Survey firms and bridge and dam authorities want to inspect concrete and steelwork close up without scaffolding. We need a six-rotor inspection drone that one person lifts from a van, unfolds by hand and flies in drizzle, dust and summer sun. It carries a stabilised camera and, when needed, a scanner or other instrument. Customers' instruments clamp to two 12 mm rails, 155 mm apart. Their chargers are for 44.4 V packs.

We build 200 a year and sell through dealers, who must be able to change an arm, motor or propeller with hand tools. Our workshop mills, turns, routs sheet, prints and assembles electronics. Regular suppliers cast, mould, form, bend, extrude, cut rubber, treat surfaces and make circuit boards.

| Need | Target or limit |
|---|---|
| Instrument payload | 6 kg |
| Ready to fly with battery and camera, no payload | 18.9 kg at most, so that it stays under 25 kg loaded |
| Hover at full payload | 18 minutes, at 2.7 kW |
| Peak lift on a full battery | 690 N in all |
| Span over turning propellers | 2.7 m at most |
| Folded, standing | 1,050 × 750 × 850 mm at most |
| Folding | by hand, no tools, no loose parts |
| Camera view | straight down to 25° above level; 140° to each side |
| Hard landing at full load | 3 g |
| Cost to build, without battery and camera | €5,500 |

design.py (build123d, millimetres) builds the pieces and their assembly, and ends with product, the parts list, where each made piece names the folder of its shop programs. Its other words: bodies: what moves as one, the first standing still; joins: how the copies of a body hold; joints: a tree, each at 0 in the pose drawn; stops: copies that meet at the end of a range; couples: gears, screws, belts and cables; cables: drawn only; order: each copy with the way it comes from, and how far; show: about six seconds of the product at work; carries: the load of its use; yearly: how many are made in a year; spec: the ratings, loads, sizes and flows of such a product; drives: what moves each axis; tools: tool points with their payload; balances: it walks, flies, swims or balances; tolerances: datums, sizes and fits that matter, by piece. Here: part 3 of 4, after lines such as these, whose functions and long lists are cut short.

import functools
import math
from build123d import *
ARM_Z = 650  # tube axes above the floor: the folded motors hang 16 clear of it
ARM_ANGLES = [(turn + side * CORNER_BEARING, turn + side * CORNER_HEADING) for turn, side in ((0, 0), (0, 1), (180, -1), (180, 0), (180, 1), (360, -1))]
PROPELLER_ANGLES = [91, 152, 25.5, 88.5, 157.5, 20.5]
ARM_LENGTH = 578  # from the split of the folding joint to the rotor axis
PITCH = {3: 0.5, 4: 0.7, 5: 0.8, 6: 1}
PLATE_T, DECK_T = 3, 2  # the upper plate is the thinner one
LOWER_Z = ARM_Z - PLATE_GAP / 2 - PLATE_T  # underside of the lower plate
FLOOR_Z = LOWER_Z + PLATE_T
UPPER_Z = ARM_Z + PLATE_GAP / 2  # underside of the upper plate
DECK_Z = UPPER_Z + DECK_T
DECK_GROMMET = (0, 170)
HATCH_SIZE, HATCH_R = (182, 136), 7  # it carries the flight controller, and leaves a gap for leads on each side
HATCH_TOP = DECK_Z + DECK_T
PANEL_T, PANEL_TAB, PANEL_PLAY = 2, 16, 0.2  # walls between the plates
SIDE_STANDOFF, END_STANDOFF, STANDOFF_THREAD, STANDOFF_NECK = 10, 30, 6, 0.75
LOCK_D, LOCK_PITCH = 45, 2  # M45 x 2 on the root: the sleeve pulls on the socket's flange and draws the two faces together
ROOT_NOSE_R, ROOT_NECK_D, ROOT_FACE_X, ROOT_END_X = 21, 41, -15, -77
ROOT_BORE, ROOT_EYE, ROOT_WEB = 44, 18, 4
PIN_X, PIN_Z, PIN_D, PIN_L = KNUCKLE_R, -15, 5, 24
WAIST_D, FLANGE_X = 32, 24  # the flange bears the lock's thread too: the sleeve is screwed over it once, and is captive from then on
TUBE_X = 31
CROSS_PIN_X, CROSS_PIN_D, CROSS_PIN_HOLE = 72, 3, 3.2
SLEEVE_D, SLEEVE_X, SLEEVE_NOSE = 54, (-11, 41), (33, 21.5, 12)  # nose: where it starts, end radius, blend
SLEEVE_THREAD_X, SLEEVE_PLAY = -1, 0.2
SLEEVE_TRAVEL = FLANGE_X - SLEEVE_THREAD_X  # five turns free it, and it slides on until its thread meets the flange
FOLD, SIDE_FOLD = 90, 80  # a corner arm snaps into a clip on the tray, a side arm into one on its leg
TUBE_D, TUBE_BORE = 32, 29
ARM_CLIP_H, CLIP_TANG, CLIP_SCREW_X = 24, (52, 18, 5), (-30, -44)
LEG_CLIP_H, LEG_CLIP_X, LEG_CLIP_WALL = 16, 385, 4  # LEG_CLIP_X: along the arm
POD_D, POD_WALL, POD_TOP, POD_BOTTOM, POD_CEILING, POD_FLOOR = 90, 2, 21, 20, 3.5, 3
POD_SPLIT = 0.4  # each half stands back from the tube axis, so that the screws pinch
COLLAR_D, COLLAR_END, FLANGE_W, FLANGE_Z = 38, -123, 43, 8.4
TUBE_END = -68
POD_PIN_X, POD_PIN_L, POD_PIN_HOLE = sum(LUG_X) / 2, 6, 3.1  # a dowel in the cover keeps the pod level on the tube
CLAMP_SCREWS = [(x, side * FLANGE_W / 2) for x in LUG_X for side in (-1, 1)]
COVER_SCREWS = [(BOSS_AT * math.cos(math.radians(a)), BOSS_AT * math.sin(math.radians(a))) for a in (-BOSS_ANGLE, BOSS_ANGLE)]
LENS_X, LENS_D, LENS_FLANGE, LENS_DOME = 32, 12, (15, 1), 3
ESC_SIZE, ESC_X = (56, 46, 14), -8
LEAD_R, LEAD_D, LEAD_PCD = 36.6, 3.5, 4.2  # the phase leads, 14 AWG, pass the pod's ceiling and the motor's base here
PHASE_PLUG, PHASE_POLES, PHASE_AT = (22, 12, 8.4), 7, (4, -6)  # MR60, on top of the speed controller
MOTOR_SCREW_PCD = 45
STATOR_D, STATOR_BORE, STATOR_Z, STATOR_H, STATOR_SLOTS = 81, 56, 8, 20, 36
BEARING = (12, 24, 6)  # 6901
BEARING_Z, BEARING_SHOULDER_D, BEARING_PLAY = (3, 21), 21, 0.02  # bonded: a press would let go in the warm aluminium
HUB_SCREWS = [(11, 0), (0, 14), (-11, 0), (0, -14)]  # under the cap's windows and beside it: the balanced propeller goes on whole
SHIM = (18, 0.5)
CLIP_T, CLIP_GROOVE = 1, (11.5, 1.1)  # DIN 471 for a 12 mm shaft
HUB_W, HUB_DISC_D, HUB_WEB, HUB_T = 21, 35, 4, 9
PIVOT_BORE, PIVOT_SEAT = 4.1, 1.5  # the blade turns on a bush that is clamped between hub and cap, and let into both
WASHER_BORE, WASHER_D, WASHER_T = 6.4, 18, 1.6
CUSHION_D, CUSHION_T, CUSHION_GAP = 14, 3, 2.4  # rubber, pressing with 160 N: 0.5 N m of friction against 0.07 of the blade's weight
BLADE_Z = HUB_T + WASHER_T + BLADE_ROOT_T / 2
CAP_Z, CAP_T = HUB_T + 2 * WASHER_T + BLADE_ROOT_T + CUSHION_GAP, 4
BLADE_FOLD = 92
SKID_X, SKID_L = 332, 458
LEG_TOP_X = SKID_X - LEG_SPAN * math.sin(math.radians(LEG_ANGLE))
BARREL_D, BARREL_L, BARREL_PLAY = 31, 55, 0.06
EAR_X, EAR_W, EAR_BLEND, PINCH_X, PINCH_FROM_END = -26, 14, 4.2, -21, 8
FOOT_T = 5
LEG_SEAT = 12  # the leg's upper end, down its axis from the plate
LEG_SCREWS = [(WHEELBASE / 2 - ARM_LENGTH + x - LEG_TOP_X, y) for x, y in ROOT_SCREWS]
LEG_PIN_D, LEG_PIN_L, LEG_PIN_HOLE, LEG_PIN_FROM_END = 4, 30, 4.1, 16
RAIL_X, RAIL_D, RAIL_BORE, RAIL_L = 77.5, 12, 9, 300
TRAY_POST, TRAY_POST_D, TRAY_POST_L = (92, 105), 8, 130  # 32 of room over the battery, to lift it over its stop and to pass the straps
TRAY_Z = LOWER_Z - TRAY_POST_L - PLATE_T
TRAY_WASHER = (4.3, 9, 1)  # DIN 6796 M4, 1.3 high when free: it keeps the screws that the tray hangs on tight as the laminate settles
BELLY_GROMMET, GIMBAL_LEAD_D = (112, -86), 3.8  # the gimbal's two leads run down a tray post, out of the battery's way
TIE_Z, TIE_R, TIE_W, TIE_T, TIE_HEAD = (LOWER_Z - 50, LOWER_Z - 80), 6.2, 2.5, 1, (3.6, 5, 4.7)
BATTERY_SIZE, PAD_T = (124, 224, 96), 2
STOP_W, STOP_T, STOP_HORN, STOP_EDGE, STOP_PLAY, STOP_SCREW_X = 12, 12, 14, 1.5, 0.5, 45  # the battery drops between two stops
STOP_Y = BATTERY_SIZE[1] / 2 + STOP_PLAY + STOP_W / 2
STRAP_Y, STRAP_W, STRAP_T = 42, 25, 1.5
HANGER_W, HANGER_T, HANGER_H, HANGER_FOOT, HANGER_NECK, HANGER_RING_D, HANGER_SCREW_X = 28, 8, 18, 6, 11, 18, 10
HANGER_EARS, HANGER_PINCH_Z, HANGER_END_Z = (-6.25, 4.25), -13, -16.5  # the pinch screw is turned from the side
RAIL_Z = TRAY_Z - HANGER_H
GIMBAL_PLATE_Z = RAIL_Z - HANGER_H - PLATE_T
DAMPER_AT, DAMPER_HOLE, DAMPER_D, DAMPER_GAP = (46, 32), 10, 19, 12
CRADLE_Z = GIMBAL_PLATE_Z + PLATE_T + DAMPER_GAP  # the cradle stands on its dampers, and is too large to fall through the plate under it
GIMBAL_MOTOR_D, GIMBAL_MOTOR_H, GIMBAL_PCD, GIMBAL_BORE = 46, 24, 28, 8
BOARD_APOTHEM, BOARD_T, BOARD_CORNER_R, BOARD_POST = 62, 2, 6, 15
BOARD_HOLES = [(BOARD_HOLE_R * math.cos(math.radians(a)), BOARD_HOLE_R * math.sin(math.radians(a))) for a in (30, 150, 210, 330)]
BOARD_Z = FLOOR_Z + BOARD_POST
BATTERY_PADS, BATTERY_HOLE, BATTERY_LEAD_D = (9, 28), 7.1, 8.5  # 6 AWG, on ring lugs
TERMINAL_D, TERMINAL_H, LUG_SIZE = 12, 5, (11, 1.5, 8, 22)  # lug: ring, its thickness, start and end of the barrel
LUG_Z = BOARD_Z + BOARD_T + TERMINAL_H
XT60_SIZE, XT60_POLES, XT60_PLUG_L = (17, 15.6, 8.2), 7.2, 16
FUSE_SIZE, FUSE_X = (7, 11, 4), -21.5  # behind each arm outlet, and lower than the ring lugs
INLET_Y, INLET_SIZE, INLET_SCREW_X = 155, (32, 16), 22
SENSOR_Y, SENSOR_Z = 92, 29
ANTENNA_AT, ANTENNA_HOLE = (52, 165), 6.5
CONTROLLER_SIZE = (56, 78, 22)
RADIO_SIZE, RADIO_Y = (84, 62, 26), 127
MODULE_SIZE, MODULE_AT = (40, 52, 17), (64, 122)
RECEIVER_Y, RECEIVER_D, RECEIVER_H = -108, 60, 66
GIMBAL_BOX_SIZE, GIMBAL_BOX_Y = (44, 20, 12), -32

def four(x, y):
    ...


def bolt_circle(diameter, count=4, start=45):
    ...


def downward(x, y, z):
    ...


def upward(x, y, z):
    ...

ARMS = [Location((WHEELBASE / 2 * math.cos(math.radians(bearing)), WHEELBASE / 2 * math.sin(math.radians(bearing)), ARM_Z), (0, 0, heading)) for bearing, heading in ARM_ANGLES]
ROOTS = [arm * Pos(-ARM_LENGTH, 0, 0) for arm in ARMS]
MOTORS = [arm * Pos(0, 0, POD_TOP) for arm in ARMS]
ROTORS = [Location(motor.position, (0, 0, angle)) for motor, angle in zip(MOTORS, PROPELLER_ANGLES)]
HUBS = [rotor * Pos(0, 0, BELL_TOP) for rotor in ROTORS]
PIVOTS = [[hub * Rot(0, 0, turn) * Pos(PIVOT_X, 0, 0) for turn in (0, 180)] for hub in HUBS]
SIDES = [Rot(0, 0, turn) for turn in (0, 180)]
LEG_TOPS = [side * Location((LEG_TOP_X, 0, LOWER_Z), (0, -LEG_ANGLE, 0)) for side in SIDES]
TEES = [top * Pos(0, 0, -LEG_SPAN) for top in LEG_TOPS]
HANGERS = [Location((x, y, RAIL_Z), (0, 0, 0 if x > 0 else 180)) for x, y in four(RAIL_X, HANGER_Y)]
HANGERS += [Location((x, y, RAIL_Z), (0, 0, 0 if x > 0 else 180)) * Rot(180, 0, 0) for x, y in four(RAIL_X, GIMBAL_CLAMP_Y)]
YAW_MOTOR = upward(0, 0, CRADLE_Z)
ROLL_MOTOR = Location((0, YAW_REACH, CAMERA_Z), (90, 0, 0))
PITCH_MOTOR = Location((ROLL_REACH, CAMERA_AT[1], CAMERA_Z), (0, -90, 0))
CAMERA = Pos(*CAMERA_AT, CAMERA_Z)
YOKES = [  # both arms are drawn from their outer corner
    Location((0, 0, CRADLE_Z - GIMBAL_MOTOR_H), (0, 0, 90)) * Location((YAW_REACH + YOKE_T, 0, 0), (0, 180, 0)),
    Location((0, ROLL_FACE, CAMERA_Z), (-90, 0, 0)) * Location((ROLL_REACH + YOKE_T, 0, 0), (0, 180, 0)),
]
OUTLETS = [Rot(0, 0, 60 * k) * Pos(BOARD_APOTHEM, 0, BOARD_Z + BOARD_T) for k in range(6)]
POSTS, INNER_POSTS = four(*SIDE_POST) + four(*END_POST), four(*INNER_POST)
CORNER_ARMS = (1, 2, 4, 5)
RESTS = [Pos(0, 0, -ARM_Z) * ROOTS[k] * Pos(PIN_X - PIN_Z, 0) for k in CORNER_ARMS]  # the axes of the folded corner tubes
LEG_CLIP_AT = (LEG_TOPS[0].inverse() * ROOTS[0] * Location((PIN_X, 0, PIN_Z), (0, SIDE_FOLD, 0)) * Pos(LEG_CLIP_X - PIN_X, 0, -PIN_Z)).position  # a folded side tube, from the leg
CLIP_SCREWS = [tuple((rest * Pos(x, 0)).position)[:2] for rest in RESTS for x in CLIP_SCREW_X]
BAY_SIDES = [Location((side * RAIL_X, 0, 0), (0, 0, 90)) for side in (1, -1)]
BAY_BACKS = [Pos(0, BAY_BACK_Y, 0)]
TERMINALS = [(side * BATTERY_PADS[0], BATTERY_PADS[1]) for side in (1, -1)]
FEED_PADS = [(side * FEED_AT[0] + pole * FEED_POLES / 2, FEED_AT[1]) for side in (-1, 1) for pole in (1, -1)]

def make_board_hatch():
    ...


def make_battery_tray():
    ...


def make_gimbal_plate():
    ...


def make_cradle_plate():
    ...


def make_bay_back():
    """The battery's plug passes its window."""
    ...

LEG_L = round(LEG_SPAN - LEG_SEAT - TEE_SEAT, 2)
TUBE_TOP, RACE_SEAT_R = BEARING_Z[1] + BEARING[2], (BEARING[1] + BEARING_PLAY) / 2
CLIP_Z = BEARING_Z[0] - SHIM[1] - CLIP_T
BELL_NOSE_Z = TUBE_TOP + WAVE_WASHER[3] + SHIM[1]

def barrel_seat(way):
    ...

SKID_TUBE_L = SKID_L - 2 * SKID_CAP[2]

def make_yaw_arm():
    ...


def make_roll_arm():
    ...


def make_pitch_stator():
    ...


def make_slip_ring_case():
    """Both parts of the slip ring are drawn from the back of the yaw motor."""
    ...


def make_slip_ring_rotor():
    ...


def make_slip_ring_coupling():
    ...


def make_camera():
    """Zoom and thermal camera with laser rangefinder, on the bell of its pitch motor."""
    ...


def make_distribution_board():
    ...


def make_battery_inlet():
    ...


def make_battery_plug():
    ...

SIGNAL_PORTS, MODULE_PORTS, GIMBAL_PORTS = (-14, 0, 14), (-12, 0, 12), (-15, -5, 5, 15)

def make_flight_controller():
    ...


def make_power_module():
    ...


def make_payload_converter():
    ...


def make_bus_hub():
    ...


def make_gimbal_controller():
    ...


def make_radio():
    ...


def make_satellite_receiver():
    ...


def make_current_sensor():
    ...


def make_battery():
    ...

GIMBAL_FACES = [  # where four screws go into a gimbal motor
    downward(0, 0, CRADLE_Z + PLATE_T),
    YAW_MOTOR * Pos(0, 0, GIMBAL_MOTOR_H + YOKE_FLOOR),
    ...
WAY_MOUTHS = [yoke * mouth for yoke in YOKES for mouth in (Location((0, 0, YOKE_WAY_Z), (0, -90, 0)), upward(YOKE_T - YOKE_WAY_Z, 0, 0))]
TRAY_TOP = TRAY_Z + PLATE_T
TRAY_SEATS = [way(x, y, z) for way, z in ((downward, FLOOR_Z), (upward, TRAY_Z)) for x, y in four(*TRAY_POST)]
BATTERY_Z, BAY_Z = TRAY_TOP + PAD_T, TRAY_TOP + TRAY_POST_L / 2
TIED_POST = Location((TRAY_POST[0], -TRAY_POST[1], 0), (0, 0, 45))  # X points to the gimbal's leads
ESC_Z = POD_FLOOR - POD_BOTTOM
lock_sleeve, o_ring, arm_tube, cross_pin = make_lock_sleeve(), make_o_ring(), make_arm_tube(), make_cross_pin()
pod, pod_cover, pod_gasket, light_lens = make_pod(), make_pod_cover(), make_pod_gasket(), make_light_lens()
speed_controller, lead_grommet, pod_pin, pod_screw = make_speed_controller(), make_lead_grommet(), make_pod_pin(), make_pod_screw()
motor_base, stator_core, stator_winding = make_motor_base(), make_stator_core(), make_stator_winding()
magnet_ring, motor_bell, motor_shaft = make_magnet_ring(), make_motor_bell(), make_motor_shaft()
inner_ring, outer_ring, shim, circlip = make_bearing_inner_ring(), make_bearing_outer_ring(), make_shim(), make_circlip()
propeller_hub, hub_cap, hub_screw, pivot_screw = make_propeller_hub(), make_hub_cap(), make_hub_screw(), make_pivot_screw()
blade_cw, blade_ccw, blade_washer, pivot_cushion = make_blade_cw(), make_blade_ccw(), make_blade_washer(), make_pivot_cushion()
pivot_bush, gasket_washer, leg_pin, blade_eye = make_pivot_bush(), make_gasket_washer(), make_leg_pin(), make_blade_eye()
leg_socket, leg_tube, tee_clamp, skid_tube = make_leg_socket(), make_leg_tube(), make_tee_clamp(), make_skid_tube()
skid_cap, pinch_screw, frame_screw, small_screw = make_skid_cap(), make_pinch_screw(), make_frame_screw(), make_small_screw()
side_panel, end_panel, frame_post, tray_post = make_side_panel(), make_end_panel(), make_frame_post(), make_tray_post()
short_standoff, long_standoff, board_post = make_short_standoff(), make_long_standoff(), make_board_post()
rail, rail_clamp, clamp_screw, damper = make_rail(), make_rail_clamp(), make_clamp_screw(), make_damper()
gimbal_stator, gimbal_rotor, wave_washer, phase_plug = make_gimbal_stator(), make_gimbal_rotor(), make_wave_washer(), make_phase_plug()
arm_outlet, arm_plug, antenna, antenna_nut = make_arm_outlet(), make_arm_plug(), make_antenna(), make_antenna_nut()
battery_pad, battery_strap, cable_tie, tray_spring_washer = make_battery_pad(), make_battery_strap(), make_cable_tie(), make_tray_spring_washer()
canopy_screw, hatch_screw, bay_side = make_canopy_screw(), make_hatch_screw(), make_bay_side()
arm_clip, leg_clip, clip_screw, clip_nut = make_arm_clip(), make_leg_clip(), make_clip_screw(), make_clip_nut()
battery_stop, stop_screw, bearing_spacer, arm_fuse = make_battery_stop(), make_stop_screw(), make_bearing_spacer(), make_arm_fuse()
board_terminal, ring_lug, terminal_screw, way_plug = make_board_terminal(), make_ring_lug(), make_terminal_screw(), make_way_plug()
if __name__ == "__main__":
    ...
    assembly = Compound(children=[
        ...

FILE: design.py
        *[arm * Pos(x, y, -POD_SPLIT) * gasket_washer for arm in ARMS for x, y in COVER_SCREWS],  # Gasket washer
        *[arm * upward(LENS_X, 0, ESC_Z) * light_lens for arm in ARMS],  # Light lens
        *[arm * Pos(ESC_X, 0, ESC_Z) * speed_controller for arm in ARMS],  # Speed controller
        *[arm * Pos(*PHASE_AT, ESC_Z + ESC_SIZE[2]) * phase_plug for arm in ARMS],  # Phase plug
        *[arm * Pos(-LEAD_R, 0, POD_TOP - POD_CEILING) * lead_grommet for arm in ARMS],  # Lead grommet
        *[arm * upward(x, y, -FLANGE_Z) * pod_screw for arm in ARMS for x, y in CLAMP_SCREWS + COVER_SCREWS],  # Pod screw
        *[arm * Pos(POD_PIN_X, 0, -COLLAR_D / 2) * pod_pin for arm in ARMS],  # Pod pin

        *[motor * motor_base for motor in MOTORS],  # Motor base
        *[motor * upward(x, y, -POD_CEILING) * frame_screw for motor in MOTORS for x, y in bolt_circle(MOTOR_SCREW_PCD)],  # Motor screw
        *[motor * stator_core for motor in MOTORS],  # Stator core
        *[motor * stator_winding for motor in MOTORS],  # Stator winding
        *[motor * Pos(0, 0, z) * outer_ring for motor in MOTORS for z in BEARING_Z],  # Bearing outer ring
        *[rotor * Pos(0, 0, z) * inner_ring for rotor in ROTORS for z in BEARING_Z],  # Bearing inner ring
        *[rotor * Pos(0, 0, BEARING_Z[0] + BEARING[2]) * bearing_spacer for rotor in ROTORS],  # Bearing spacer
        *[rotor * magnet_ring for rotor in ROTORS],  # Magnet ring
        *[rotor * motor_bell for rotor in ROTORS],  # Motor bell
        *[rotor * motor_shaft for rotor in ROTORS],  # Motor shaft
        *[rotor * Pos(0, 0, z) * shim for rotor in ROTORS for z in (CLIP_Z + CLIP_T, BELL_NOSE_Z - SHIM[1])],  # Shim
        *[rotor * Pos(0, 0, TUBE_TOP) * wave_washer for rotor in ROTORS],  # Wave washer
        *[rotor * Pos(0, 0, CLIP_Z) * circlip for rotor in ROTORS],  # Circlip

        *[hub * propeller_hub for hub in HUBS],  # Propeller hub
        *[hub * downward(x, y, HUB_WEB) * hub_screw for hub in HUBS for x, y in HUB_SCREWS],  # Hub screw
        *[hub * Pos(0, 0, CAP_Z) * hub_cap for hub in HUBS],  # Hub cap
        *[pivot * Pos(0, 0, z) * blade_washer for pair in PIVOTS for z in (HUB_T, CAP_Z - CUSHION_GAP - WASHER_T) for pivot in pair],  # Blade washer
        *[pivot * Pos(0, 0, CAP_Z - (CUSHION_GAP + CUSHION_T) / 2) * pivot_cushion for pair in PIVOTS for pivot in pair],  # Pivot cushion
        *[pivot * Pos(0, 0, HUB_T - PIVOT_SEAT) * pivot_bush for pair in PIVOTS for pivot in pair],  # Pivot bush
        *[pivot * Pos(0, 0, CAP_Z + CAP_T) * pivot_screw for pair in PIVOTS for pivot in pair],  # Pivot screw
        *[pivot * Pos(0, 0, BLADE_Z) * blade_cw for pair in PIVOTS[0::2] for pivot in pair],  # Blade CW
        *[pivot * Pos(0, 0, BLADE_Z) * blade_ccw for pair in PIVOTS[1::2] for pivot in pair],  # Blade CCW
        *[pivot * Pos(0, 0, BLADE_Z) * blade_eye for pair in PIVOTS for pivot in pair],  # Blade eye

        *[top * leg_socket for top in LEG_TOPS],  # Leg socket
        *[side * upward(LEG_TOP_X + x, y, LOWER_Z - FOOT_T) * pod_screw for side in SIDES for x, y in LEG_SCREWS],  # Leg screw
        *[top * Location((0, 0, -LEG_SEAT), (0, 90, 0)) * leg_tube for top in LEG_TOPS],  # Leg tube
        *[top * Pos(0, 0, LEG_CLIP_AT.Z - LEG_CLIP_H / 2) * leg_clip for top in LEG_TOPS],  # Leg clip
        *[tee * tee_clamp for tee in TEES],  # Tee clamp
        *[place * Location((PINCH_X, EAR_W / 2, way * (BARREL_L - PINCH_FROM_END)), (-90, 0, 0)) * pinch_screw for places, way in ((LEG_TOPS, -1), (TEES, 1)) for place in places],  # Pinch screw
        *[place * Location((0, LEG_PIN_L / 2, barrel_seat(way) + way * LEG_PIN_FROM_END), (90, 0, 0)) * leg_pin for places, way in ((LEG_TOPS, -1), (TEES, 1)) for place in places],  # Leg pin
        *[tee * Location((0, -SKID_TUBE_L / 2, 0), (0, 0, 90)) * skid_tube for tee in TEES],  # Skid tube
        *[tee * Location((-TUBE_D / 2, 0, 0), (0, 90, 0)) * cross_pin for tee in TEES],  # Skid pin
        *[tee * Location((0, end * SKID_L / 2, 0), (end * 90, 0, 0)) * skid_cap for tee in TEES for end in (1, -1)],  # Skid cap

        *[Pos(x, y, TRAY_TOP) * tray_post for x, y in four(*TRAY_POST)],  # Tray post
        *[seat * tray_spring_washer for seat in TRAY_SEATS],  # Tray spring washer
        *[seat * Pos(0, 0, TRAY_WASHER[2]) * frame_screw for seat in TRAY_SEATS],  # Tray screw
        *[TIED_POST * Pos(TIE_R - TRAY_POST_D / 2, 0, z) * cable_tie for z in TIE_Z],  # Cable tie
        Location((0, 0, TRAY_Z)) * make_battery_tray(),  # Battery tray-1
        *[place * Location((0, PANEL_T / 2, BAY_Z), (90, 0, 0)) * bay_side for place in BAY_SIDES],  # Bay side
        BAY_BACKS[0] * Location((0, PANEL_T / 2, BAY_Z), (90, 0, 0)) * make_bay_back(),  # Bay back-1
        *[rest * Pos(0, 0, TRAY_TOP) * arm_clip for rest in RESTS],  # Arm clip
        *[downward(x, y, TRAY_TOP + CLIP_TANG[2]) * clip_screw for x, y in CLIP_SCREWS],  # Clip screw
        *[upward(x, y, TRAY_Z) * clip_nut for x, y in CLIP_SCREWS],  # Clip nut
        *[side * Pos(0, STOP_Y, TRAY_TOP) * battery_stop for side in SIDES],  # Battery stop
        *[upward(x, y, TRAY_Z) * stop_screw for x, y in four(STOP_SCREW_X, STOP_Y)],  # Stop screw
        *[Pos(0, side * STRAP_Y, TRAY_TOP) * battery_pad for side in (1, -1)],  # Battery pad
        Location((0, 0, BATTERY_Z)) * make_battery(),  # Battery-1
        *[Pos(0, side * STRAP_Y, TRAY_Z) * battery_strap for side in (1, -1)],  # Battery strap
        *[place * rail_clamp for place in HANGERS],  # Rail clamp
        *[place * downward(side * HANGER_SCREW_X, 0, HANGER_H + PLATE_T) * clamp_screw for place in HANGERS for side in (-1, 1)],  # Clamp screw
        *[place * Location((HANGER_EARS[1], 0, HANGER_PINCH_Z), (0, 90, 0)) * clamp_screw for place in HANGERS],  # Rail screw
        *[Location((side * RAIL_X, -RAIL_L / 2, RAIL_Z), (0, 0, 90)) * rail for side in (1, -1)],  # Rail

        Location((0, 0, GIMBAL_PLATE_Z)) * make_gimbal_plate(),  # Gimbal plate-1
        *[Pos(x, y, CRADLE_Z - DAMPER_GAP / 2) * damper for x, y in four(*DAMPER_AT)],  # Damper
        Location((0, 0, CRADLE_Z)) * make_cradle_plate(),  # Cradle plate-1
        Location((0, GIMBAL_BOX_Y, CRADLE_Z + PLATE_T)) * make_gimbal_controller(),  # Gimbal controller-1
        *[place * gimbal_stator for place in (YAW_MOTOR, ROLL_MOTOR)],  # Gimbal stator
        *[place * gimbal_rotor for place in (YAW_MOTOR, ROLL_MOTOR)],  # Gimbal rotor
        YAW_MOTOR * make_slip_ring_case(),  # Slip ring case-1
        YAW_MOTOR * make_slip_ring_rotor(),  # Slip ring rotor-1
        YAW_MOTOR * Location((0, 0, GIMBAL_MOTOR_H), (0, 90, 0)) * make_slip_ring_coupling(),  # Slip ring coupling-1
        YOKES[0] * make_yaw_arm(),  # Yaw arm-1
        YOKES[1] * make_roll_arm(),  # Roll arm-1
        *[mouth * way_plug for mouth in WAY_MOUTHS],  # Way plug
        PITCH_MOTOR * make_pitch_stator(),  # Pitch stator-1
        CAMERA * make_camera(),  # Camera-1
        *[face * downward(x, y, 0) * small_screw for face in GIMBAL_FACES for x, y in bolt_circle(GIMBAL_PCD)],  # Gimbal screw

        Location((0, 0, DECK_Z)) * make_board_hatch(),  # Board hatch-1
        *[downward(x, y, HATCH_TOP) * hatch_screw for x, y in INNER_POSTS],  # Hatch screw
        *[Pos(x, y, FLOOR_Z) * board_post for x, y in BOARD_HOLES],  # Board post
        *[way(x, y, z) * small_screw for way, z in ((upward, LOWER_Z), (downward, BOARD_Z + BOARD_T)) for x, y in BOARD_HOLES],  # Board screw
        Location((0, 0, BOARD_Z)) * make_distribution_board(),  # Distribution board-1
        *[Pos(x, y, BOARD_Z + BOARD_T) * board_terminal for x, y in TERMINALS],  # Board terminal
        *[Pos(x, y, LUG_Z) * ring_lug for x, y in TERMINALS],  # Ring lug
        *[downward(x, y, LUG_Z + LUG_SIZE[1]) * terminal_screw for x, y in TERMINALS],  # Terminal screw
        *[place * arm_outlet for place in OUTLETS],  # Arm outlet
        *[place * Pos(FUSE_X, 0, 0) * arm_fuse for place in OUTLETS],  # Arm fuse
        *[place * arm_plug for place in OUTLETS],  # Arm plug
        Location((0, INLET_Y, FLOOR_Z)) * make_battery_inlet(),  # Battery inlet-1
        *[upward(side * INLET_SCREW_X, INLET_Y, LOWER_Z) * small_screw for side in (-1, 1)],  # Inlet screw
        Location((0, INLET_Y, FLOOR_Z - 12)) * make_battery_plug(),  # Battery plug-1
        Location((BATTERY_PADS[0], SENSOR_Y, FLOOR_Z)) * make_current_sensor(),  # Current sensor-1
        *[Pos(side * ANTENNA_AT[0], ANTENNA_AT[1], LOWER_Z) * antenna for side in (-1, 1)],  # Antenna
        *[Pos(side * ANTENNA_AT[0], ANTENNA_AT[1], FLOOR_Z) * antenna_nut for side in (-1, 1)],  # Antenna nut
        Location((0, 0, HATCH_TOP)) * make_flight_controller(),  # Flight controller-1
        Location((0, RADIO_Y, DECK_Z)) * make_radio(),  # Radio-1
        Location((-MODULE_AT[0], -MODULE_AT[1], DECK_Z)) * make_power_module(),  # Power module-1
        Location((MODULE_AT[0], -MODULE_AT[1], DECK_Z)) * make_payload_converter(),  # Payload converter-1
        Location((MODULE_AT[0], MODULE_AT[1], DECK_Z)) * make_bus_hub(),  # Bus hub-1
        Location((0, RECEIVER_Y, DECK_Z)) * make_satellite_receiver(),  # Satellite receiver-1
    ])


# ---------------------------------------------------------------- product

UP, DOWN, EAST, WEST, AFT, FORE = (0, 0, 1), (0, 0, -1), (1, 0, 0), (-1, 0, 0), (0, 1, 0), (0, -1, 0)
SIX = range(6)


def point(place, x=0, y=0, z=0):
    return [round(v, 3) for v in (place * Pos(x, y, z)).position]


def way(place, direction):
    return [round(v, 6) for v in (place * Pos(direction)).position - place.position]


def copies(name, count=1, group=0):
    """The names of one group of count copies."""
    return [f"{name}-{group * count + n + 1}" for n in range(count)]


def one(name, k=0):
    return f"{name}-{k + 1}"


def blades(k):
    return copies("Blade CCW" if k % 2 else "Blade CW", 2, k // 2)


def made(name, material, finish, **more):
    return {name: {"folder": name.lower().replace(" ", "_"), "material": material, "finish": finish, **more}}


def bought(name, sold_as, material, finish, grams, **more):
    return {name: {"bought": sold_as, "material": material, "finish": finish, "grams": grams, **more}}


def thread(male, d, start, end, pitch=None):
    return {"male": male, "d": d, "pitch": pitch or PITCH[d], "from": [round(v, 3) for v in start], "to": [round(v, 3) for v in end]}


def motor_threads(start, end):
    return [thread(False, 3, (x, y, start), (x, y, end)) for x, y in bolt_circle(GIMBAL_PCD)]


def standoff_threads(length):
    return [thread(True, 3, (0, 0, -STANDOFF_NECK), (0, 0, -STANDOFF_THREAD)), thread(False, 3, (0, 0, length), (0, 0, length - STANDOFF_THREAD))]


CARBON_TUBE = "pultruded GRP"
CARBON_PLATE = "G10 laminate"
CARBON = "phenolic laminate"
CARBON_LOOK, ANODISED, CASE_LOOK = "#3c3c3e plastic", "#2a2a2c anodised aluminium", "#202022 plastic"
ALLOY, STRONG_ALLOY = "aluminium 6061-T6", "aluminium 7075-T6"
MOTOR_KIT = "frameless brushless outrunner motor 8120, 36 slots, 42 poles, 100 rpm/V, 50 V 60 A peak"
GIMBAL_MOTOR = "brushless gimbal motor 46 x 24, hollow shaft, with bearings, encoder, CAN driver and end stops, 12 V 1.5 A"
SLIP_RING = "capsule slip ring 7.9 x 24 with flange, 14 gold rings of 1.5 A for 12 V, CAN and 100 Mbit Ethernet, with leads and keyed plugs"
CAMERA_HEAD = "camera head with pitch motor, its encoder, CAN driver and end stops: 30x zoom, thermal camera, laser rangefinder, Ethernet video, 12 V 10 W"

PIECES = {
    **made("Canopy", "ASA", "#e62a26 plastic"),
    **made("Upper plate", CARBON_PLATE, CARBON_LOOK),
    **made("Lower plate", CARBON_PLATE, CARBON_LOOK),
    **made("Board hatch", CARBON, CARBON_LOOK),
    **made("Side panel", CARBON, CARBON_LOOK),
    **made("End panel", CARBON, CARBON_LOOK),
    **made("Frame post", ALLOY, ANODISED),
    **made("Root fitting", ALLOY, ANODISED, threads=[thread(True, LOCK_D, (0, 0, 0), (SLEEVE_X[0], 0, 0), LOCK_PITCH)]),  # 6061 does not crack round a pressed pin, as 7075 would
    **made("Arm socket", ALLOY, ANODISED, threads=[thread(True, LOCK_D, (TUBE_X, 0, 0), (FLANGE_X, 0, 0), LOCK_PITCH)]),
    **made("Lock sleeve", ALLOY, "#363638 anodised aluminium", threads=[thread(False, LOCK_D, (SLEEVE_X[0], 0, 0), (SLEEVE_THREAD_X, 0, 0), LOCK_PITCH)]),
    **made("Arm tube", CARBON_TUBE, CARBON_LOOK),
    **made("Arm clip", "TPU", "black rubber"),  # both clips: the hard grade, 74 Shore D
    **made("Leg clip", "TPU", "black rubber"),
    **made("Pod", ALLOY, ANODISED),
    **made("Pod cover", ALLOY, ANODISED),
    **made("Pod gasket", "rubber EPDM", "black rubber"),
    **made("Light lens", "acrylic", "clear"),
    **made("Motor base", ALLOY, ANODISED),
    **made("Motor bell", ALLOY, "#363638 anodised aluminium"),
    **made("Motor shaft", "stainless steel 420", "stainless steel"),
    **made("Bearing spacer", ALLOY, "aluminium"),
    **made("Propeller hub", STRONG_ALLOY, ANODISED),
    **made("Hub cap", STRONG_ALLOY, "#363638 anodised aluminium"),
    **made("Pivot bush", "stainless steel 420", "stainless steel"),
    **made("Pivot cushion", "rubber EPDM", "black rubber"),
    **made("Blade CW", "PA6-GF30", "#404042 plastic"),
    **made("Blade CCW", "PA6-GF30", "#404042 plastic"),
    **made("Blade eye", ALLOY, ANODISED),
    **made("Leg socket", ALLOY, ANODISED),
    **made("Leg tube", CARBON_TUBE, CARBON_LOOK),
    **made("Tee clamp", ALLOY, ANODISED),
    **made("Skid tube", CARBON_TUBE, "#2c2c2e plastic"),
    **made("Skid cap", "rubber EPDM", "black rubber"),
    **made("Tray post", ALLOY, ANODISED),
    **made("Battery tray", CARBON_PLATE, CARBON_LOOK),
    **made("Bay side", CARBON, CARBON_LOOK),
    **made("Bay back", CARBON, CARBON_LOOK),
    **made("Battery stop", "acetal (POM)", "black plastic"),
    **made("Battery pad", "rubber EPDM", "black rubber"),
    **made("Rail clamp", STRONG_ALLOY, ANODISED),
    **made("Rail", CARBON_TUBE, CARBON_LOOK),
    **made("Gimbal plate", CARBON, CARBON_LOOK),
    **made("Cradle plate", CARBON, CARBON_LOOK),
    **made("Yaw arm", ALLOY, ANODISED),
    **made("Roll arm", ALLOY, ANODISED),
    **made("Slip ring coupling", "silicone", "black rubber"),
    **made("Distribution board", "FR4", "green plastic"),

    **bought("Stator core", MOTOR_KIT, "electrical steel", "steel", 225),
    **bought("Stator winding", MOTOR_KIT, "copper", "copper", 95),
    **bought("Magnet ring", MOTOR_KIT, "steel with neodymium magnets", "blackened steel", 165),
    **bought("Speed controller", "potted sensorless speed controller 12S 80 A with current limit, MR60 socket and navigation light", "aluminium", CASE_LOOK, 75),
    **bought("Phase plug", "MR60 three-pole cable plug, 60 A", "PA6", "yellow plastic", 5),
    **bought("Gimbal stator", GIMBAL_MOTOR, "aluminium", ANODISED, 55, threads=motor_threads(0, 6)),
    **bought("Gimbal rotor", GIMBAL_MOTOR, "aluminium", ANODISED, 40, threads=motor_threads(GIMBAL_MOTOR_H, GIMBAL_MOTOR_H - 6)),
    **bought("Slip ring case", SLIP_RING, "stainless steel", "stainless steel", 4),
    **bought("Slip ring rotor", SLIP_RING, "PBT", "black plastic", 1.5),
    **bought("Pitch stator", CAMERA_HEAD, "aluminium", ANODISED, 55, threads=motor_threads(0, 6)),
    **bought("Camera", CAMERA_HEAD, "magnesium", "#46484c paint", 480),
    **bought("Gimbal controller", "three-axis gimbal controller with CAN and Ethernet ports, 12 V 4 A", "ABS", CASE_LOOK, 20),
    **bought("Damper", "gimbal damping ball 19 x 12 for 10 mm holes", "silicone", "black rubber", 4, flexible=True),
    **bought("Battery", "lithium polymer battery 12S 44.4 V 22 Ah 25C with protection board and thermistor", "lithium polymer", "#2e3238 plastic", 5700),
    **bought("Battery strap", "hook-and-loop battery strap 25 x 700 with buckle", "fabric", "black fabric", 22, flexible=True),
    **bought("Battery inlet", "keyed anti-spark panel socket 8 mm with brass inserts, 60 V 180 A, 300 A peak", "PA6", "yellow plastic", 26, threads=[thread(False, 3, (side * INLET_SCREW_X, 0, 0), (side * INLET_SCREW_X, 0, 6)) for side in (-1, 1)]),
    **bought("Battery plug", "keyed anti-spark cable plug 8 mm, 60 V 180 A, 300 A peak", "PA6", "yellow plastic", 28),
    **bought("Board terminal", "solder-in screw terminal M5, 12 mm, 250 A", "brass", "tin-plated brass", 5, threads=[thread(False, 5, (0, 0, TERMINAL_H), (0, 0, -BOARD_T - 2))]),
    **bought("Ring lug", "crimp ring lug M5 for 6 AWG", "copper", "tin-plated copper", 6),
    **bought("Arm outlet", "XT60PW-F board socket, 60 A", "PA6", "yellow plastic", 4),
    **bought("Arm fuse", "surface-mount fuse 60 A, 75 V DC, 11 x 7 x 4", "ceramic", "#d8d6ce plastic", 1),
    **bought("Arm plug", "XT60 cable plug, 60 A", "PA6", "yellow plastic", 4),
    **bought("Current sensor", "Hall current sensor 400 A, 5 V", "PBT", "blue plastic", 22),
    **bought("Flight controller", "flight controller with damped inertial unit, barometer and two supply inputs, 5 V 3 W", "aluminium", "#44464a paint", 95),
    **bought("Power module", "power module 60 V to 5 V 5 A", "aluminium", CASE_LOOK, 45),
    **bought("Payload converter", "converter module 60 V to 12 V 8 A, two current-limited outputs", "aluminium", CASE_LOOK, 55),
    **bought("Bus hub", "CAN and power hub module, 12 V 8 A, with a 5 V 3 A output", "ABS", CASE_LOOK, 30),
    **bought("Radio", "video and control radio with Ethernet input and fan, 12 V 12 W", "aluminium", CASE_LOOK, 130),
    **bought("Satellite receiver", "RTK satellite receiver with compass, on its foot, 5 V 1 W", "ABS", CASE_LOOK, 60),
    **bought("Antenna", "whip antenna 2.4 GHz with bulkhead stud M6", "TPE", "black plastic", 14, threads=[thread(True, 6, (0, 0, 0), (0, 0, 9))]),

    **bought("Hinge bush", "wrapped composite bush 5 x 7 x 5", "mild steel strip with sintered bronze and PTFE lining", "tin-plated steel", 0.71),
    **bought("Shim", "shim ring 12 x 18 x 0.5, steel, DIN 988", "spring steel", "steel", 0.5),
    **bought("Wave washer", "wave spring washer 12 x 18 x 0.2, for 12 mm shaft, 25 N", "spring steel", "bright steel", 0.216, flexible=True),
    **bought("Tray spring washer", "conical spring washer M4, DIN 6796, 4.3 x 9 x 1, stainless", "stainless spring steel", "stainless steel", 0.39),
    **bought("Circlip", "shaft circlip DIN 471 12 x 1, groove 11.5 x 1.1", "spring steel", "blackened spring steel", 0.5, flexible=True),
    **bought("Blade washer", "plastic washer M6, 6.4 x 18 x 1.6, wide, nylon", "PA66", "black plastic", 0.4),
    **bought("Deck grommet", "rubber grommet for a 12 mm hole, 12 x 8, 2 mm panel", "rubber", "black rubber", 0.95, flexible=True),
    **bought("Belly grommet", "rubber grommet for a 12 mm hole, 12 x 8, 3 mm panel", "rubber", "black rubber", 1.03, flexible=True),
    **bought("Lead grommet", "rubber grommet, blind, for a 12 mm hole, 12 x 8, 1.5 mm panel", "rubber", "black rubber", 0.96, flexible=True),
    **bought("Way plug", "push-in blanking plug for a 10.5 mm hole, EPDM", "rubber", "black rubber", 0.4),
    **bought("Cable tie", "cable tie 2.5 x 100, nylon, 80 N", "PA66", "black plastic", 0.3, flexible=True),
    **bought("Canopy seal", "self-adhesive EPDM foam strip 5 x 3", "foam", "black rubber", 3, flexible=True),
    **bought("Short standoff", "male-female hexagon standoff M3 x 10 + 6, 5.5 across flats, brass", "brass", "brass", 2.23, threads=standoff_threads(SIDE_STANDOFF)),
    **bought("Long standoff", "male-female hexagon standoff M3 x 30 + 6, 5.5 across flats, brass", "brass", "brass", 6.68, threads=standoff_threads(END_STANDOFF)),
    **bought("Board post", "insulating hexagon standoff M3 x 15, female-female, nylon", "PA6", "black plastic", 0.4, threads=[thread(False, 3, (0, 0, 0), (0, 0, BOARD_POST))]),
    **{name: {"bought": size, "finish": finish} for size, finish, names in (
        ("BEARING 6901", "steel", ("Bearing outer ring", "Bearing inner ring")),
        ("ORING 32x2", "black rubber", ("O-ring",)),
        ("ISO2338 5x24", "stainless steel", ("Hinge pin",)),
        ("ISO2338 3x32", "stainless steel", ("Tube pin", "Skid pin")),
        ("ISO2338 3x6", "stainless steel", ("Pod pin",)),
        ("ISO2338 4x30", "stainless steel", ("Leg pin",)),
        ("ISO7089 M4", "stainless steel", ("Gasket washer",)),
        ("ISO7380 M4x10", "stainless steel", ("Lower root screw", "Upper root screw", "Motor screw", "Tray screw")),
        ("ISO7380 M4x12", "stainless steel", ("Stop screw",)),
        ("ISO7380 M4x16", "stainless steel", ("Clip screw",)),
        ("ISO7380 M4x30", "stainless steel", ("Pivot screw",)),
        ("ISO7380 M5x10", "stainless steel", ("Terminal screw",)),
        ("ISO7380 M3x6", "stainless steel", ("Canopy screw",)),
        ("ISO7380 M3x8", "stainless steel", ("Post screw", "Gimbal screw", "Board screw", "Inlet screw")),
        ("ISO7380 M3x10", "stainless steel", ("Hatch screw", "Clamp screw", "Rail screw")),
        ("ISO4762 M4x16", "stainless steel", ("Pod screw", "Leg screw")),
        ("ISO4762 M4x14", "stainless steel", ("Pinch screw",)),
        ("ISO4762 M3x10", "blackened stainless steel", ("Hub screw",)),
        ("ISO10511 M4", "stainless steel", ("Clip nut",)),
        ("ISO4035 M6", "stainless steel", ("Antenna nut",)),
    ) for name in names},
}


def arm_bodies(k):
    arm = [one(name, k) for name in ("Arm socket", "Hinge pin", "Arm tube", "Tube pin", "Pod", "Pod cover", "Pod gasket", "Light lens", "Speed controller", "Phase plug", "Lead grommet", "Pod pin", "Motor base", "Stator core", "Stator winding")]
    rotor = [one(name, k) for name in ("Motor bell", "Magnet ring", "Motor shaft", "Bearing spacer", "Wave washer", "Circlip", "Propeller hub", "Hub cap")]
    return {
        f"arm {k + 1}": arm + copies("Pod screw", 6, k) + copies("Gasket washer", 2, k) + copies("Motor screw", 4, k) + copies("Bearing outer ring", 2, k),
        f"sleeve {k + 1}": [one("Lock sleeve", k), one("O-ring", k)],
        f"rotor {k + 1}": rotor + copies("Bearing inner ring", 2, k) + copies("Hub screw", 4, k) + copies("Blade washer", 4, k) + [name for part in ("Shim", "Pivot cushion", "Pivot bush", "Pivot screw") for name in copies(part, 2, k)],
        **{f"blade {k + 1}{letter}": [name, eye] for letter, name, eye in zip("ab", blades(k), copies("Blade eye", 2, k))},
    }


def arm_joins(k):
    pairs = [
        ("Hinge pin", "Arm socket", "press"), ("Arm tube", "Arm socket", "glue"), ("Tube pin", "Arm socket", "press"),
        ("Pod pin", "Pod cover", "press"),  # pod and cover also pinch the tube between them, by four screws
        ("Light lens", "Pod cover", "glue"), ("Speed controller", "Pod cover", "glue"), ("Pod gasket", "Pod cover", "glue"), ("Lead grommet", "Pod", "snap"),
        ("Stator core", "Motor base", "glue"), ("Magnet ring", "Motor bell", "glue"), ("Motor shaft", "Motor bell", "press"),
        ("Arm plug", "Arm outlet", "press"), ("Phase plug", "Speed controller", "press"),  # held by their spring contacts, and pulled by hand
    ]
    rings = [("Hinge bush", "Root fitting", "press"), ("Bearing outer ring", "Motor base", "glue")]
    seats = [[name, one(seat, k), how] for ring, seat, how in rings for name in copies(ring, 2, k)]
    eyes = [[name, eye, "overmould"] for name, eye in zip(blades(k), copies("Blade eye", 2, k))]
    return [[one(a, k), one(b, k), how] for a, b, how in pairs] + seats + eyes + [[one(name, k), "Distribution board-1", "solder"] for name in ("Arm outlet", "Arm fuse")]


UNLOCKED = 360 * SLEEVE_TRAVEL / LOCK_PITCH


def fold_angle(k):
    return FOLD if k in CORNER_ARMS else SIDE_FOLD


def arm_rest(k):
    """A folded tube and the clip that takes it."""
    return [one("Arm clip", CORNER_ARMS.index(k)) if k in CORNER_ARMS else one("Leg clip", k // 3), one("Arm tube", k)]


def spin(turns):
    return {f"rotor {k + 1}": (360 if k % 2 else -360) * turns for k in SIX}


def stowed(k, turns=0):
    """Ready to fold: both blades along the arm, and the sleeve off."""
    n, parked = k + 1, (ARM_ANGLES[k][1] + 90 - PROPELLER_ANGLES[k] + 180) % 360 - 180
    return {f"rotor {n}": spin(turns)[f"rotor {n}"] + parked, f"pivot {n}a": 90, f"pivot {n}b": -90, f"lock {n}.turn": UNLOCKED}


def arm_joints(k):
    n, root = k + 1, ROOTS[k]
    return [
        {"name": f"fold {n}", "type": "hinge", "on": "frame", "moves": f"arm {n}", "at": point(root, PIN_X, 0, PIN_Z), "axis": way(root, AFT), "range": [0, fold_angle(k)],
         "after": stowed(k), "holds_by": [one("Lock sleeve", k), one("Root fitting", k)]},
        {"name": f"lock {n}", "type": "turn-slide", "on": f"arm {n}", "moves": f"sleeve {n}", "at": point(root), "axis": way(root, EAST), "range": {"slide": [0, SLEEVE_TRAVEL], "turn": [0, UNLOCKED]},
         "holds_by": [one("O-ring", k), one("Arm tube", k)]},  # it rides on the tube, and screws on to the root
        {"name": f"rotor {n}", "type": "hinge", "on": f"arm {n}", "moves": f"rotor {n}", "at": point(MOTORS[k], z=STATOR_Z), "axis": UP},
        *[{"name": f"pivot {n}{letter}", "type": "hinge", "on": f"rotor {n}", "moves": f"blade {n}{letter}", "at": point(pivot, z=BLADE_Z), "axis": UP, "range": [-BLADE_FOLD, BLADE_FOLD], "holds_by": [washer, name]}
          for letter, pivot, washer, name in zip("ab", PIVOTS[k], copies("Blade washer", 4, k)[2:], blades(k))],
    ]


def arm_stops(k):
    return [
        {"joint": f"fold {k + 1}", "at": 0, "between": [one("Arm socket", k), one("Root fitting", k)]},
        {"joint": f"fold {k + 1}", "at": fold_angle(k), "between": arm_rest(k)},
        *[{"joint": f"pivot {k + 1}{letter}", "at": side * BLADE_FOLD, "between": [name, one("Propeller hub", k)]} for letter, name in zip("ab", blades(k)) for side in (-1, 1)],
    ]


def put(names, direction=None, travel=30, **more):
    step = {"put": [names] if isinstance(names, str) else names, **more}
    return {**step, "from": list(direction), "travel": travel} if direction else step


def group(name, *steps):
    return {"group": name, "steps": list(steps)}


def arm_order(k):
    n, out, across = k + 1, way(ROOTS[k], EAST), way(ROOTS[k], AFT)
    bushes, shims, bearings = copies("Hinge bush", 2, k), copies("Shim", 2, k), list(zip(copies("Bearing outer ring", 2, k), copies("Bearing inner ring", 2, k)))
    return [
        group(f"bell {n}", put(one("Motor bell", k)), put(one("Magnet ring", k), DOWN), put(one("Motor shaft", k), UP, 45)),
        group(f"motor {n}", put(one("Motor base", k)), put(list(bearings[0]), DOWN), put(one("Bearing spacer", k), UP), put(list(bearings[1]), UP), put([one("Stator core", k), one("Stator winding", k)], UP),
              put(one("Wave washer", k), UP), put(shims[1], UP), put(f"@bell {n}", UP, 45), put(shims[0], DOWN), put(one("Circlip", k), DOWN)),
        group(f"pod {n}", put(one("Pod", k)), put(one("Lead grommet", k), UP), put(f"@motor {n}", UP), put(copies("Motor screw", 4, k), DOWN, 40)),
        group(f"cover {n}", put(one("Pod cover", k)), put(one("Pod pin", k), DOWN), put(one("Light lens", k), UP), put(one("Speed controller", k), UP), put(one("Pod gasket", k), UP),
              put(copies("Gasket washer", 2, k), UP), put(one("Phase plug", k), across, 12)),
        group(f"sleeve {n}", put(one("Lock sleeve", k)), put(one("O-ring", k), out)),
        group(f"whole arm {n}", put(one("Root fitting", k)), put(bushes[0], across), put(bushes[1], way(ROOTS[k], FORE)), put(one("Arm socket", k), out), put(one("Hinge pin", k), across, 40),
              put(one("Arm tube", k), out, 60), put(f"@sleeve {n}", out, ARM_LENGTH), put(one("Tube pin", k), across, 40),  # the pin may stand proud, so it follows the sleeve
              put(f"@pod {n}", UP), put(f"@cover {n}", DOWN), put(copies("Pod screw", 6, k), DOWN)),
    ]


def propeller_order(k):
    washers = copies("Blade washer", 4, k)
    return [
        *[group(f"blade {k + 1}{letter}", put(eye), put(name, UP)) for letter, name, eye in zip("ab", blades(k), copies("Blade eye", 2, k))],  # in the mould
        group(f"propeller {k + 1}", put(one("Propeller hub", k)), put(copies("Pivot bush", 2, k), UP), put(washers[:2], UP), *[put(f"@blade {k + 1}{letter}", UP, 40) for letter in "ab"],
              put(washers[2:], UP), put(copies("Pivot cushion", 2, k), UP), put(one("Hub cap", k), UP), put(copies("Pivot screw", 2, k), UP)),
        put(f"@propeller {k + 1}", UP), put(copies("Hub screw", 4, k), UP, 45),
    ]


def leg_order(k):
    up, across = way(TEES[k], UP), way(TEES[k], AFT)
    caps = copies("Skid cap", 2, k)
    return group(
        f"leg {k + 1}", put(one("Tee clamp", k)), put(one("Skid tube", k), across, SKID_L), put(one("Skid pin", k), way(TEES[k], EAST), 40), put(caps[0], across, 60), put(caps[1], way(TEES[k], FORE), 60),
        put(one("Leg tube", k), up, 50), put(one("Leg clip", k), up, LEG_L), put(one("Leg socket", k), up, 50),
        put([one("Leg pin", k), one("Leg pin", k + 2)], across, 40), put([one("Pinch screw", k), one("Pinch screw", k + 2)], across),
    )


def root_order(k):
    screws = [put(copies("Lower root screw", 4, CORNER_ARMS.index(k)), DOWN)] if k in CORNER_ARMS else [put(f"@leg {k // 3 + 1}", DOWN), put(copies("Leg screw", 4, k // 3), DOWN)]
    return [put(f"@whole arm {k + 1}", UP, 60), *screws]


ORDER = [
    *[step for k in SIX for step in arm_order(k)],
    leg_order(0), leg_order(1),
    group("board", put("Distribution board-1"), put(copies("Arm fuse", 6), UP), put(copies("Arm outlet", 6), UP), put(copies("Board terminal", 2), UP)),
    group("hatch", put("Board hatch-1"), put("Flight controller-1", UP)),
    group("tray", put("Battery tray-1"), put(copies("Battery pad", 2), UP), put(copies("Rail clamp", 4), DOWN), put(copies("Clamp screw", 8), UP),
          put(copies("Battery stop", 2), UP), put(copies("Stop screw", 4), DOWN), put(copies("Arm clip", 4), UP), put(copies("Clip screw", 8), UP), put(copies("Clip nut", 8), DOWN),
          put(copies("Bay side", 2) + ["Bay back-1"], UP)),
    group("gimbal mount", put("Gimbal plate-1"), put(copies("Rail clamp", 4, 1), UP), put(copies("Clamp screw", 8, 1), DOWN), put(copies("Damper", 4), UP), put("Cradle plate-1", UP), put("Gimbal controller-1", UP)),
    group("roll", put("Roll arm-1"), put(["Gimbal stator-2", "Gimbal rotor-2"], AFT), put(copies("Gimbal screw", 4, 3), FORE), put(["Pitch stator-1", "Camera-1"], FORE, 110), put(copies("Gimbal screw", 4, 4), EAST)),
    group("yaw", put("Yaw arm-1"), put(["Gimbal stator-1", "Gimbal rotor-1"], UP), put(copies("Gimbal screw", 4, 1), DOWN),
          put(["Slip ring case-1", "Slip ring rotor-1"], UP), put("Slip ring coupling-1", DOWN), put("@roll", FORE, 150), put(copies("Gimbal screw", 4, 2), AFT),
          *[put(one("Way plug", k), way(mouth, UP), 8) for k, mouth in enumerate(WAY_MOUTHS)], put("@gimbal mount", UP), put(copies("Gimbal screw", 4), UP)),
    group("deck", put("Upper plate-1"), put("Deck grommet-1", UP), put("Canopy seal-1", UP)),
    put("Lower plate-1"), put("Belly grommet-1", UP),
    put(copies("Tray post", 4), DOWN), put(copies("Tray spring washer", 4), UP), put(copies("Tray screw", 4), UP),
    put("Battery inlet-1", UP), put(copies("Inlet screw", 2), DOWN), put("Current sensor-1", UP),
    put(copies("Antenna", 2), DOWN), put(copies("Antenna nut", 2), UP),
    put(copies("Frame post", 12), UP), put(copies("Post screw", 12), DOWN), put(copies("Board post", 4), UP), put(copies("Board screw", 4), DOWN),
    *[step for k in SIX for step in root_order(k)],
    put(copies("Side panel", 4) + copies("End panel", 2), UP, 60),
    put("@deck", UP), put(copies("Upper root screw", 24), UP), put(copies("Short standoff", 4) + copies("Long standoff", 4), UP),
    put("@board", UP, 60), put(copies("Board screw", 4, 1), UP), put(copies("Ring lug", 2), UP), put(copies("Terminal screw", 2), UP), *[put(one("Arm plug", k), way(OUTLETS[k], EAST), 12) for k in SIX],
    put("@hatch", UP), put(copies("Hatch screw", 4), UP), put(["Radio-1", "Power module-1", "Payload converter-1", "Bus hub-1", "Satellite receiver-1"], UP),
    put("@tray", DOWN), put(copies("Tray spring washer", 4, 1), DOWN), put(copies("Tray screw", 4, 1), DOWN), put("@yaw", DOWN), put(copies("Rail", 2), FORE, RAIL_L),
    *[put(one("Rail screw", k), way(place, EAST)) for k, place in enumerate(HANGERS)], put(copies("Cable tie", 2), in_place="tied"),
    *[step for k in SIX for step in propeller_order(k)],
    put("Canopy-1", UP, 90), put(copies("Canopy screw", 8), UP),
    put("Battery-1", path=[[0, 0, STOP_T], [0, -340, 0]]), put(copies("Battery strap", 2), in_place="threaded"), put("Battery plug-1", DOWN),
]

RED, BLACK, GREY = "red rubber", "black rubber", "grey rubber"
ARM_LEAD_D, SIGNAL_D, FEED_D, MOTOR_LEAD_D = 5.2, 3, 2.8, 2.2  # the arm's 12 AWG leads and its signal lead wear braid against chafing in the hinge
BEND = 3.05  # radius, in diameters

def run(body, d, *corners):
    """The points of a lead that goes straight from corner to corner, and bends round each."""
    at = [Vector(*corner) for corner in corners]
    ways = [(b - a).normalized() for a, b in zip(at, at[1:])]
    points = [(at[0], ways[0])]
    for corner, before, after in zip(at[1:], ways, ways[1:]):
        back = BEND * d * math.tan(math.radians(before.get_angle(after)) / 2)
        points += [(corner - before * back, before), (corner + after * back, after)]
    points.append((at[-1], ways[-1]))
    return [[body, [round(v, 3) for v in p], [round(v, 6) for v in direction]] for (p, direction), (last, _) in zip(points, [(None, None)] + points) if last is None or (p - last).length > 0.5]


def cable(d, finish, *runs):
    """Each run is a body and the corners on it."""
    return {"d": d, "finish": finish, "through": [via for body, *corners in runs for via in run(body, d, *corners)]}


def loom(d, finish, *corners):
    return cable(d, finish, ("frame", *corners))


def through_arm(k, d, finish, corners, y, z, end):
    """On from the frame's corners, through the hinge, past the cross pin and along the tube, to the speed controller."""
    root, arm, face, past = ROOTS[k], ARMS[k], ESC_X - ESC_SIZE[0] / 2, math.copysign((CROSS_PIN_D + d + 1) / 2, z)
    return cable(d, finish, ("frame", *corners, point(root, -ROOT_WEB, y, z)),
                 (f"arm {k + 1}", point(root, FLANGE_X, y, past), point(arm, TUBE_END - 5, y, past), point(arm, face - 8, *end), point(arm, face, *end)))


def arm_cables(k):
    """A fold draws 25 mm of the power leads and 18 of the signal lead out of the frame; their loops hold twice as much."""
    outlet, root, arm = OUTLETS[k], ROOTS[k], ARMS[k]
    bow = {1: 36, 2: -36, 4: 36, 5: -36}.get(k, 46)  # away from the root's mouth
    power = []
    for pole, finish in ((1, RED), (-1, BLACK)):
        y, shift, z = pole * XT60_POLES / 2, math.copysign(3, bow) * pole, XT60_SIZE[2] / 2
        loop = [point(outlet, *at) for at in ((XT60_PLUG_L, y, z), (36 - shift, y, z), (42 - shift, bow + y, 8), (80 + shift, bow + y, 8))]
        power.append(through_arm(k, ARM_LEAD_D, finish, [*loop, point(root, ROOT_END_X - 23 + shift, pole * 2.8, 1)], pole * 2.8, 1, (pole * 6, -6)))
    side, port = (1, SIGNAL_PORTS[(k + 1) % 6]) if k in (5, 0, 1) else (-1, SIGNAL_PORTS[4 - k])
    gap, z = side * (HATCH_SIZE[0] / 2 + 6), HATCH_TOP + CONTROLLER_SIZE[2] / 2
    loop = [(side * CONTROLLER_SIZE[0] / 2, port, z), (gap, port, z), (gap, port, ARM_Z + 15), (side * 140, 5 * port or -side * 45, ARM_Z + 15), point(root, ROOT_END_X - 12, 0, -3.5)]
    signal = through_arm(k, SIGNAL_D, GREY, loop, 0, -3.5, (0, -9))
    phases, (plug_x, plug_y), z = [], PHASE_AT, ESC_Z + ESC_SIZE[2] + PHASE_PLUG[2] / 2
    for pole, (x, y), low in zip((-1, 0, 1), bolt_circle(LEAD_PCD, 3, 0), (4.5, 4.5, 0.5)):  # long enough to let the cover down and pull the plug
        start, out = plug_x + pole * PHASE_POLES, 26 + 4 * pole
        corners = [(start, plug_y + PHASE_PLUG[1], z), (start, out, z), (-27 - 2 * pole, out, low), (x - LEAD_R, y, low), (x - LEAD_R, y, POD_TOP + STATOR_Z - 4)]
        phases.append(cable(LEAD_D, BLACK, (f"arm {k + 1}", *[point(arm, *at) for at in corners])))
    return power + [signal] + phases


def battery_cables():
    leads, lug_z = [], LUG_Z + BATTERY_LEAD_D / 2 + 0.2
    for (x, y), finish in zip(TERMINALS, (RED, BLACK)):
        leads.append(loom(BATTERY_LEAD_D, finish, (x, BATTERY_SIZE[1] / 2, BAY_Z), (x, INLET_Y, BAY_Z), (x, INLET_Y, FLOOR_Z - 38)))
        leads.append(loom(BATTERY_LEAD_D, finish, (x, INLET_Y, FLOOR_Z + 6), (x, INLET_Y, FLOOR_Z + SENSOR_Z + 6), (x, y + LUG_SIZE[3] + 6, lug_z), (x, y + LUG_SIZE[3], lug_z)))
    return leads


MODULE_Y, MODULE_Z = MODULE_AT[1] - MODULE_SIZE[1] / 2, DECK_Z + MODULE_SIZE[2] / 2  # the sockets that face the hatch
MODULE_X = [MODULE_AT[0] + at for at in MODULE_PORTS]
RADIO_PORT_Y, RADIO_Z = RADIO_Y - RADIO_SIZE[1] / 2, DECK_Z + RADIO_SIZE[2] / 2
GIMBAL_BOX_Z = CRADLE_Z + PLATE_T + GIMBAL_BOX_SIZE[2] / 2


def deck_cables():
    (near, middle, far), (left, _, right) = MODULE_X, SIGNAL_PORTS
    nose, z, gap, high = CONTROLLER_SIZE[1] / 2, HATCH_TOP + CONTROLLER_SIZE[2] / 2, HATCH_SIZE[1] / 2 + 8, DECK_Z + 27
    feeds = [
        loom(FEED_D, finish, (x, y, BOARD_Z + BOARD_T), (x, y, ARM_Z + 8), (side * 30 + pole, -gap + 3, UPPER_Z - 3), (side * near + pole, -gap - 4, MODULE_Z), (side * near + pole, -MODULE_Y, MODULE_Z))
        for (x, y), side, pole, finish in zip(FEED_PADS, (-1, -1, 1, 1), (1.6, -1.6) * 2, (RED, BLACK) * 2)
    ]
    aerials = [
        loom(2, BLACK, (side * right, RADIO_PORT_Y + RADIO_SIZE[1], RADIO_Z), (side * right, DECK_GROMMET[1] + 1, RADIO_Z), (side * 2, DECK_GROMMET[1], RADIO_Z - 2), (side * 2, DECK_GROMMET[1], ARM_Z + 12),
             (side * ANTENNA_AT[0], ANTENNA_AT[1], ARM_Z + 12), (side * ANTENNA_AT[0], ANTENNA_AT[1], LOWER_Z + 9))
        for side in (-1, 1)
    ]
    return feeds + aerials + [
        loom(SIGNAL_D, GREY, (-far, -MODULE_Y, MODULE_Z), (-far, -gap + 6, MODULE_Z), (left, -nose - 16, z), (left, -nose, z)),  # power module to flight controller
        loom(SIGNAL_D, GREY, (middle, MODULE_Y, MODULE_Z), (middle, nose + 22, MODULE_Z), (right, nose + 16, z), (right, nose, z)),  # bus hub to flight controller
        loom(SIGNAL_D, RED, (far, -MODULE_Y, MODULE_Z), (far, -gap, MODULE_Z), (far, -nose, high), (far, nose, high), (far, gap, MODULE_Z), (far, MODULE_Y, MODULE_Z)),  # converter to bus hub
        loom(SIGNAL_D, RED, (middle, -MODULE_Y, MODULE_Z), (middle, -gap, MODULE_Z), (near, -nose, high), (near, nose, high), (0, gap, RADIO_Z), (0, RADIO_PORT_Y, RADIO_Z)),  # converter to radio
        loom(SIGNAL_D, GREY, (0, nose, z), (0, nose + 14, z), (left, gap, RADIO_Z), (left, RADIO_PORT_Y, RADIO_Z)),  # flight controller to radio
        loom(SIGNAL_D, GREY, (0, RECEIVER_Y + 15, DECK_Z + RECEIVER_H - 17), (0, RECEIVER_Y + 15, z), (0, -nose, z)),  # satellite receiver to flight controller
        loom(2, GREY, (BATTERY_PADS[0], SENSOR_Y - 6, FLOOR_Z + 10), (BATTERY_PADS[0], gap, FLOOR_Z + 10), (-26, gap, FLOOR_Z + 10), (-26, gap, z), (left, nose + 14, z), (left, nose, z)),  # current sensor to flight controller
    ]


def gimbal_feeds():
    """Supply and bus from the hub, and video to the radio: under the hatch, down a tray post, and in a loose loop to the damped cradle."""
    leads, (x, y), face = [], BELLY_GROMMET, GIMBAL_BOX_Y - GIMBAL_BOX_SIZE[1] / 2
    for side, finish, (port_x, port_y, port_z), port in ((1, BLACK, (MODULE_X[0], MODULE_Y, MODULE_Z), GIMBAL_PORTS[2]), (-1, "blue rubber", (SIGNAL_PORTS[2], RADIO_PORT_Y, RADIO_Z), GIMBAL_PORTS[1])):
        s, tied = side * (GIMBAL_LEAD_D + 0.2) / 2, TIED_POST * Rot(0, 0, -side * 20) * Pos(TRAY_POST_D / 2 + GIMBAL_LEAD_D / 2 + 0.1, 0)
        leads.append(loom(
            GIMBAL_LEAD_D, finish, (port_x, port_y, port_z), (port_x, port_y - 17, port_z), (port_x - 6 * (side > 0), port_y - 28, ARM_Z + 13), (62 + s, 0, ARM_Z + 13), (x + s - 16, y + 45, FLOOR_Z + 15),
            (x + s, y, FLOOR_Z + 15), (x + s, y, LOWER_Z - 10), point(tied, z=TIE_Z[0] + 10), point(tied, z=TIE_Z[1] - 10), (x + s, y + 12, TRAY_TOP + 14), (x + s, y + 20 + s, TRAY_Z - 6),
            (40, y + 20 + s, TRAY_Z - 6), (port, y + 10 + s, GIMBAL_BOX_Z), (port, face, GIMBAL_BOX_Z)))
    return leads
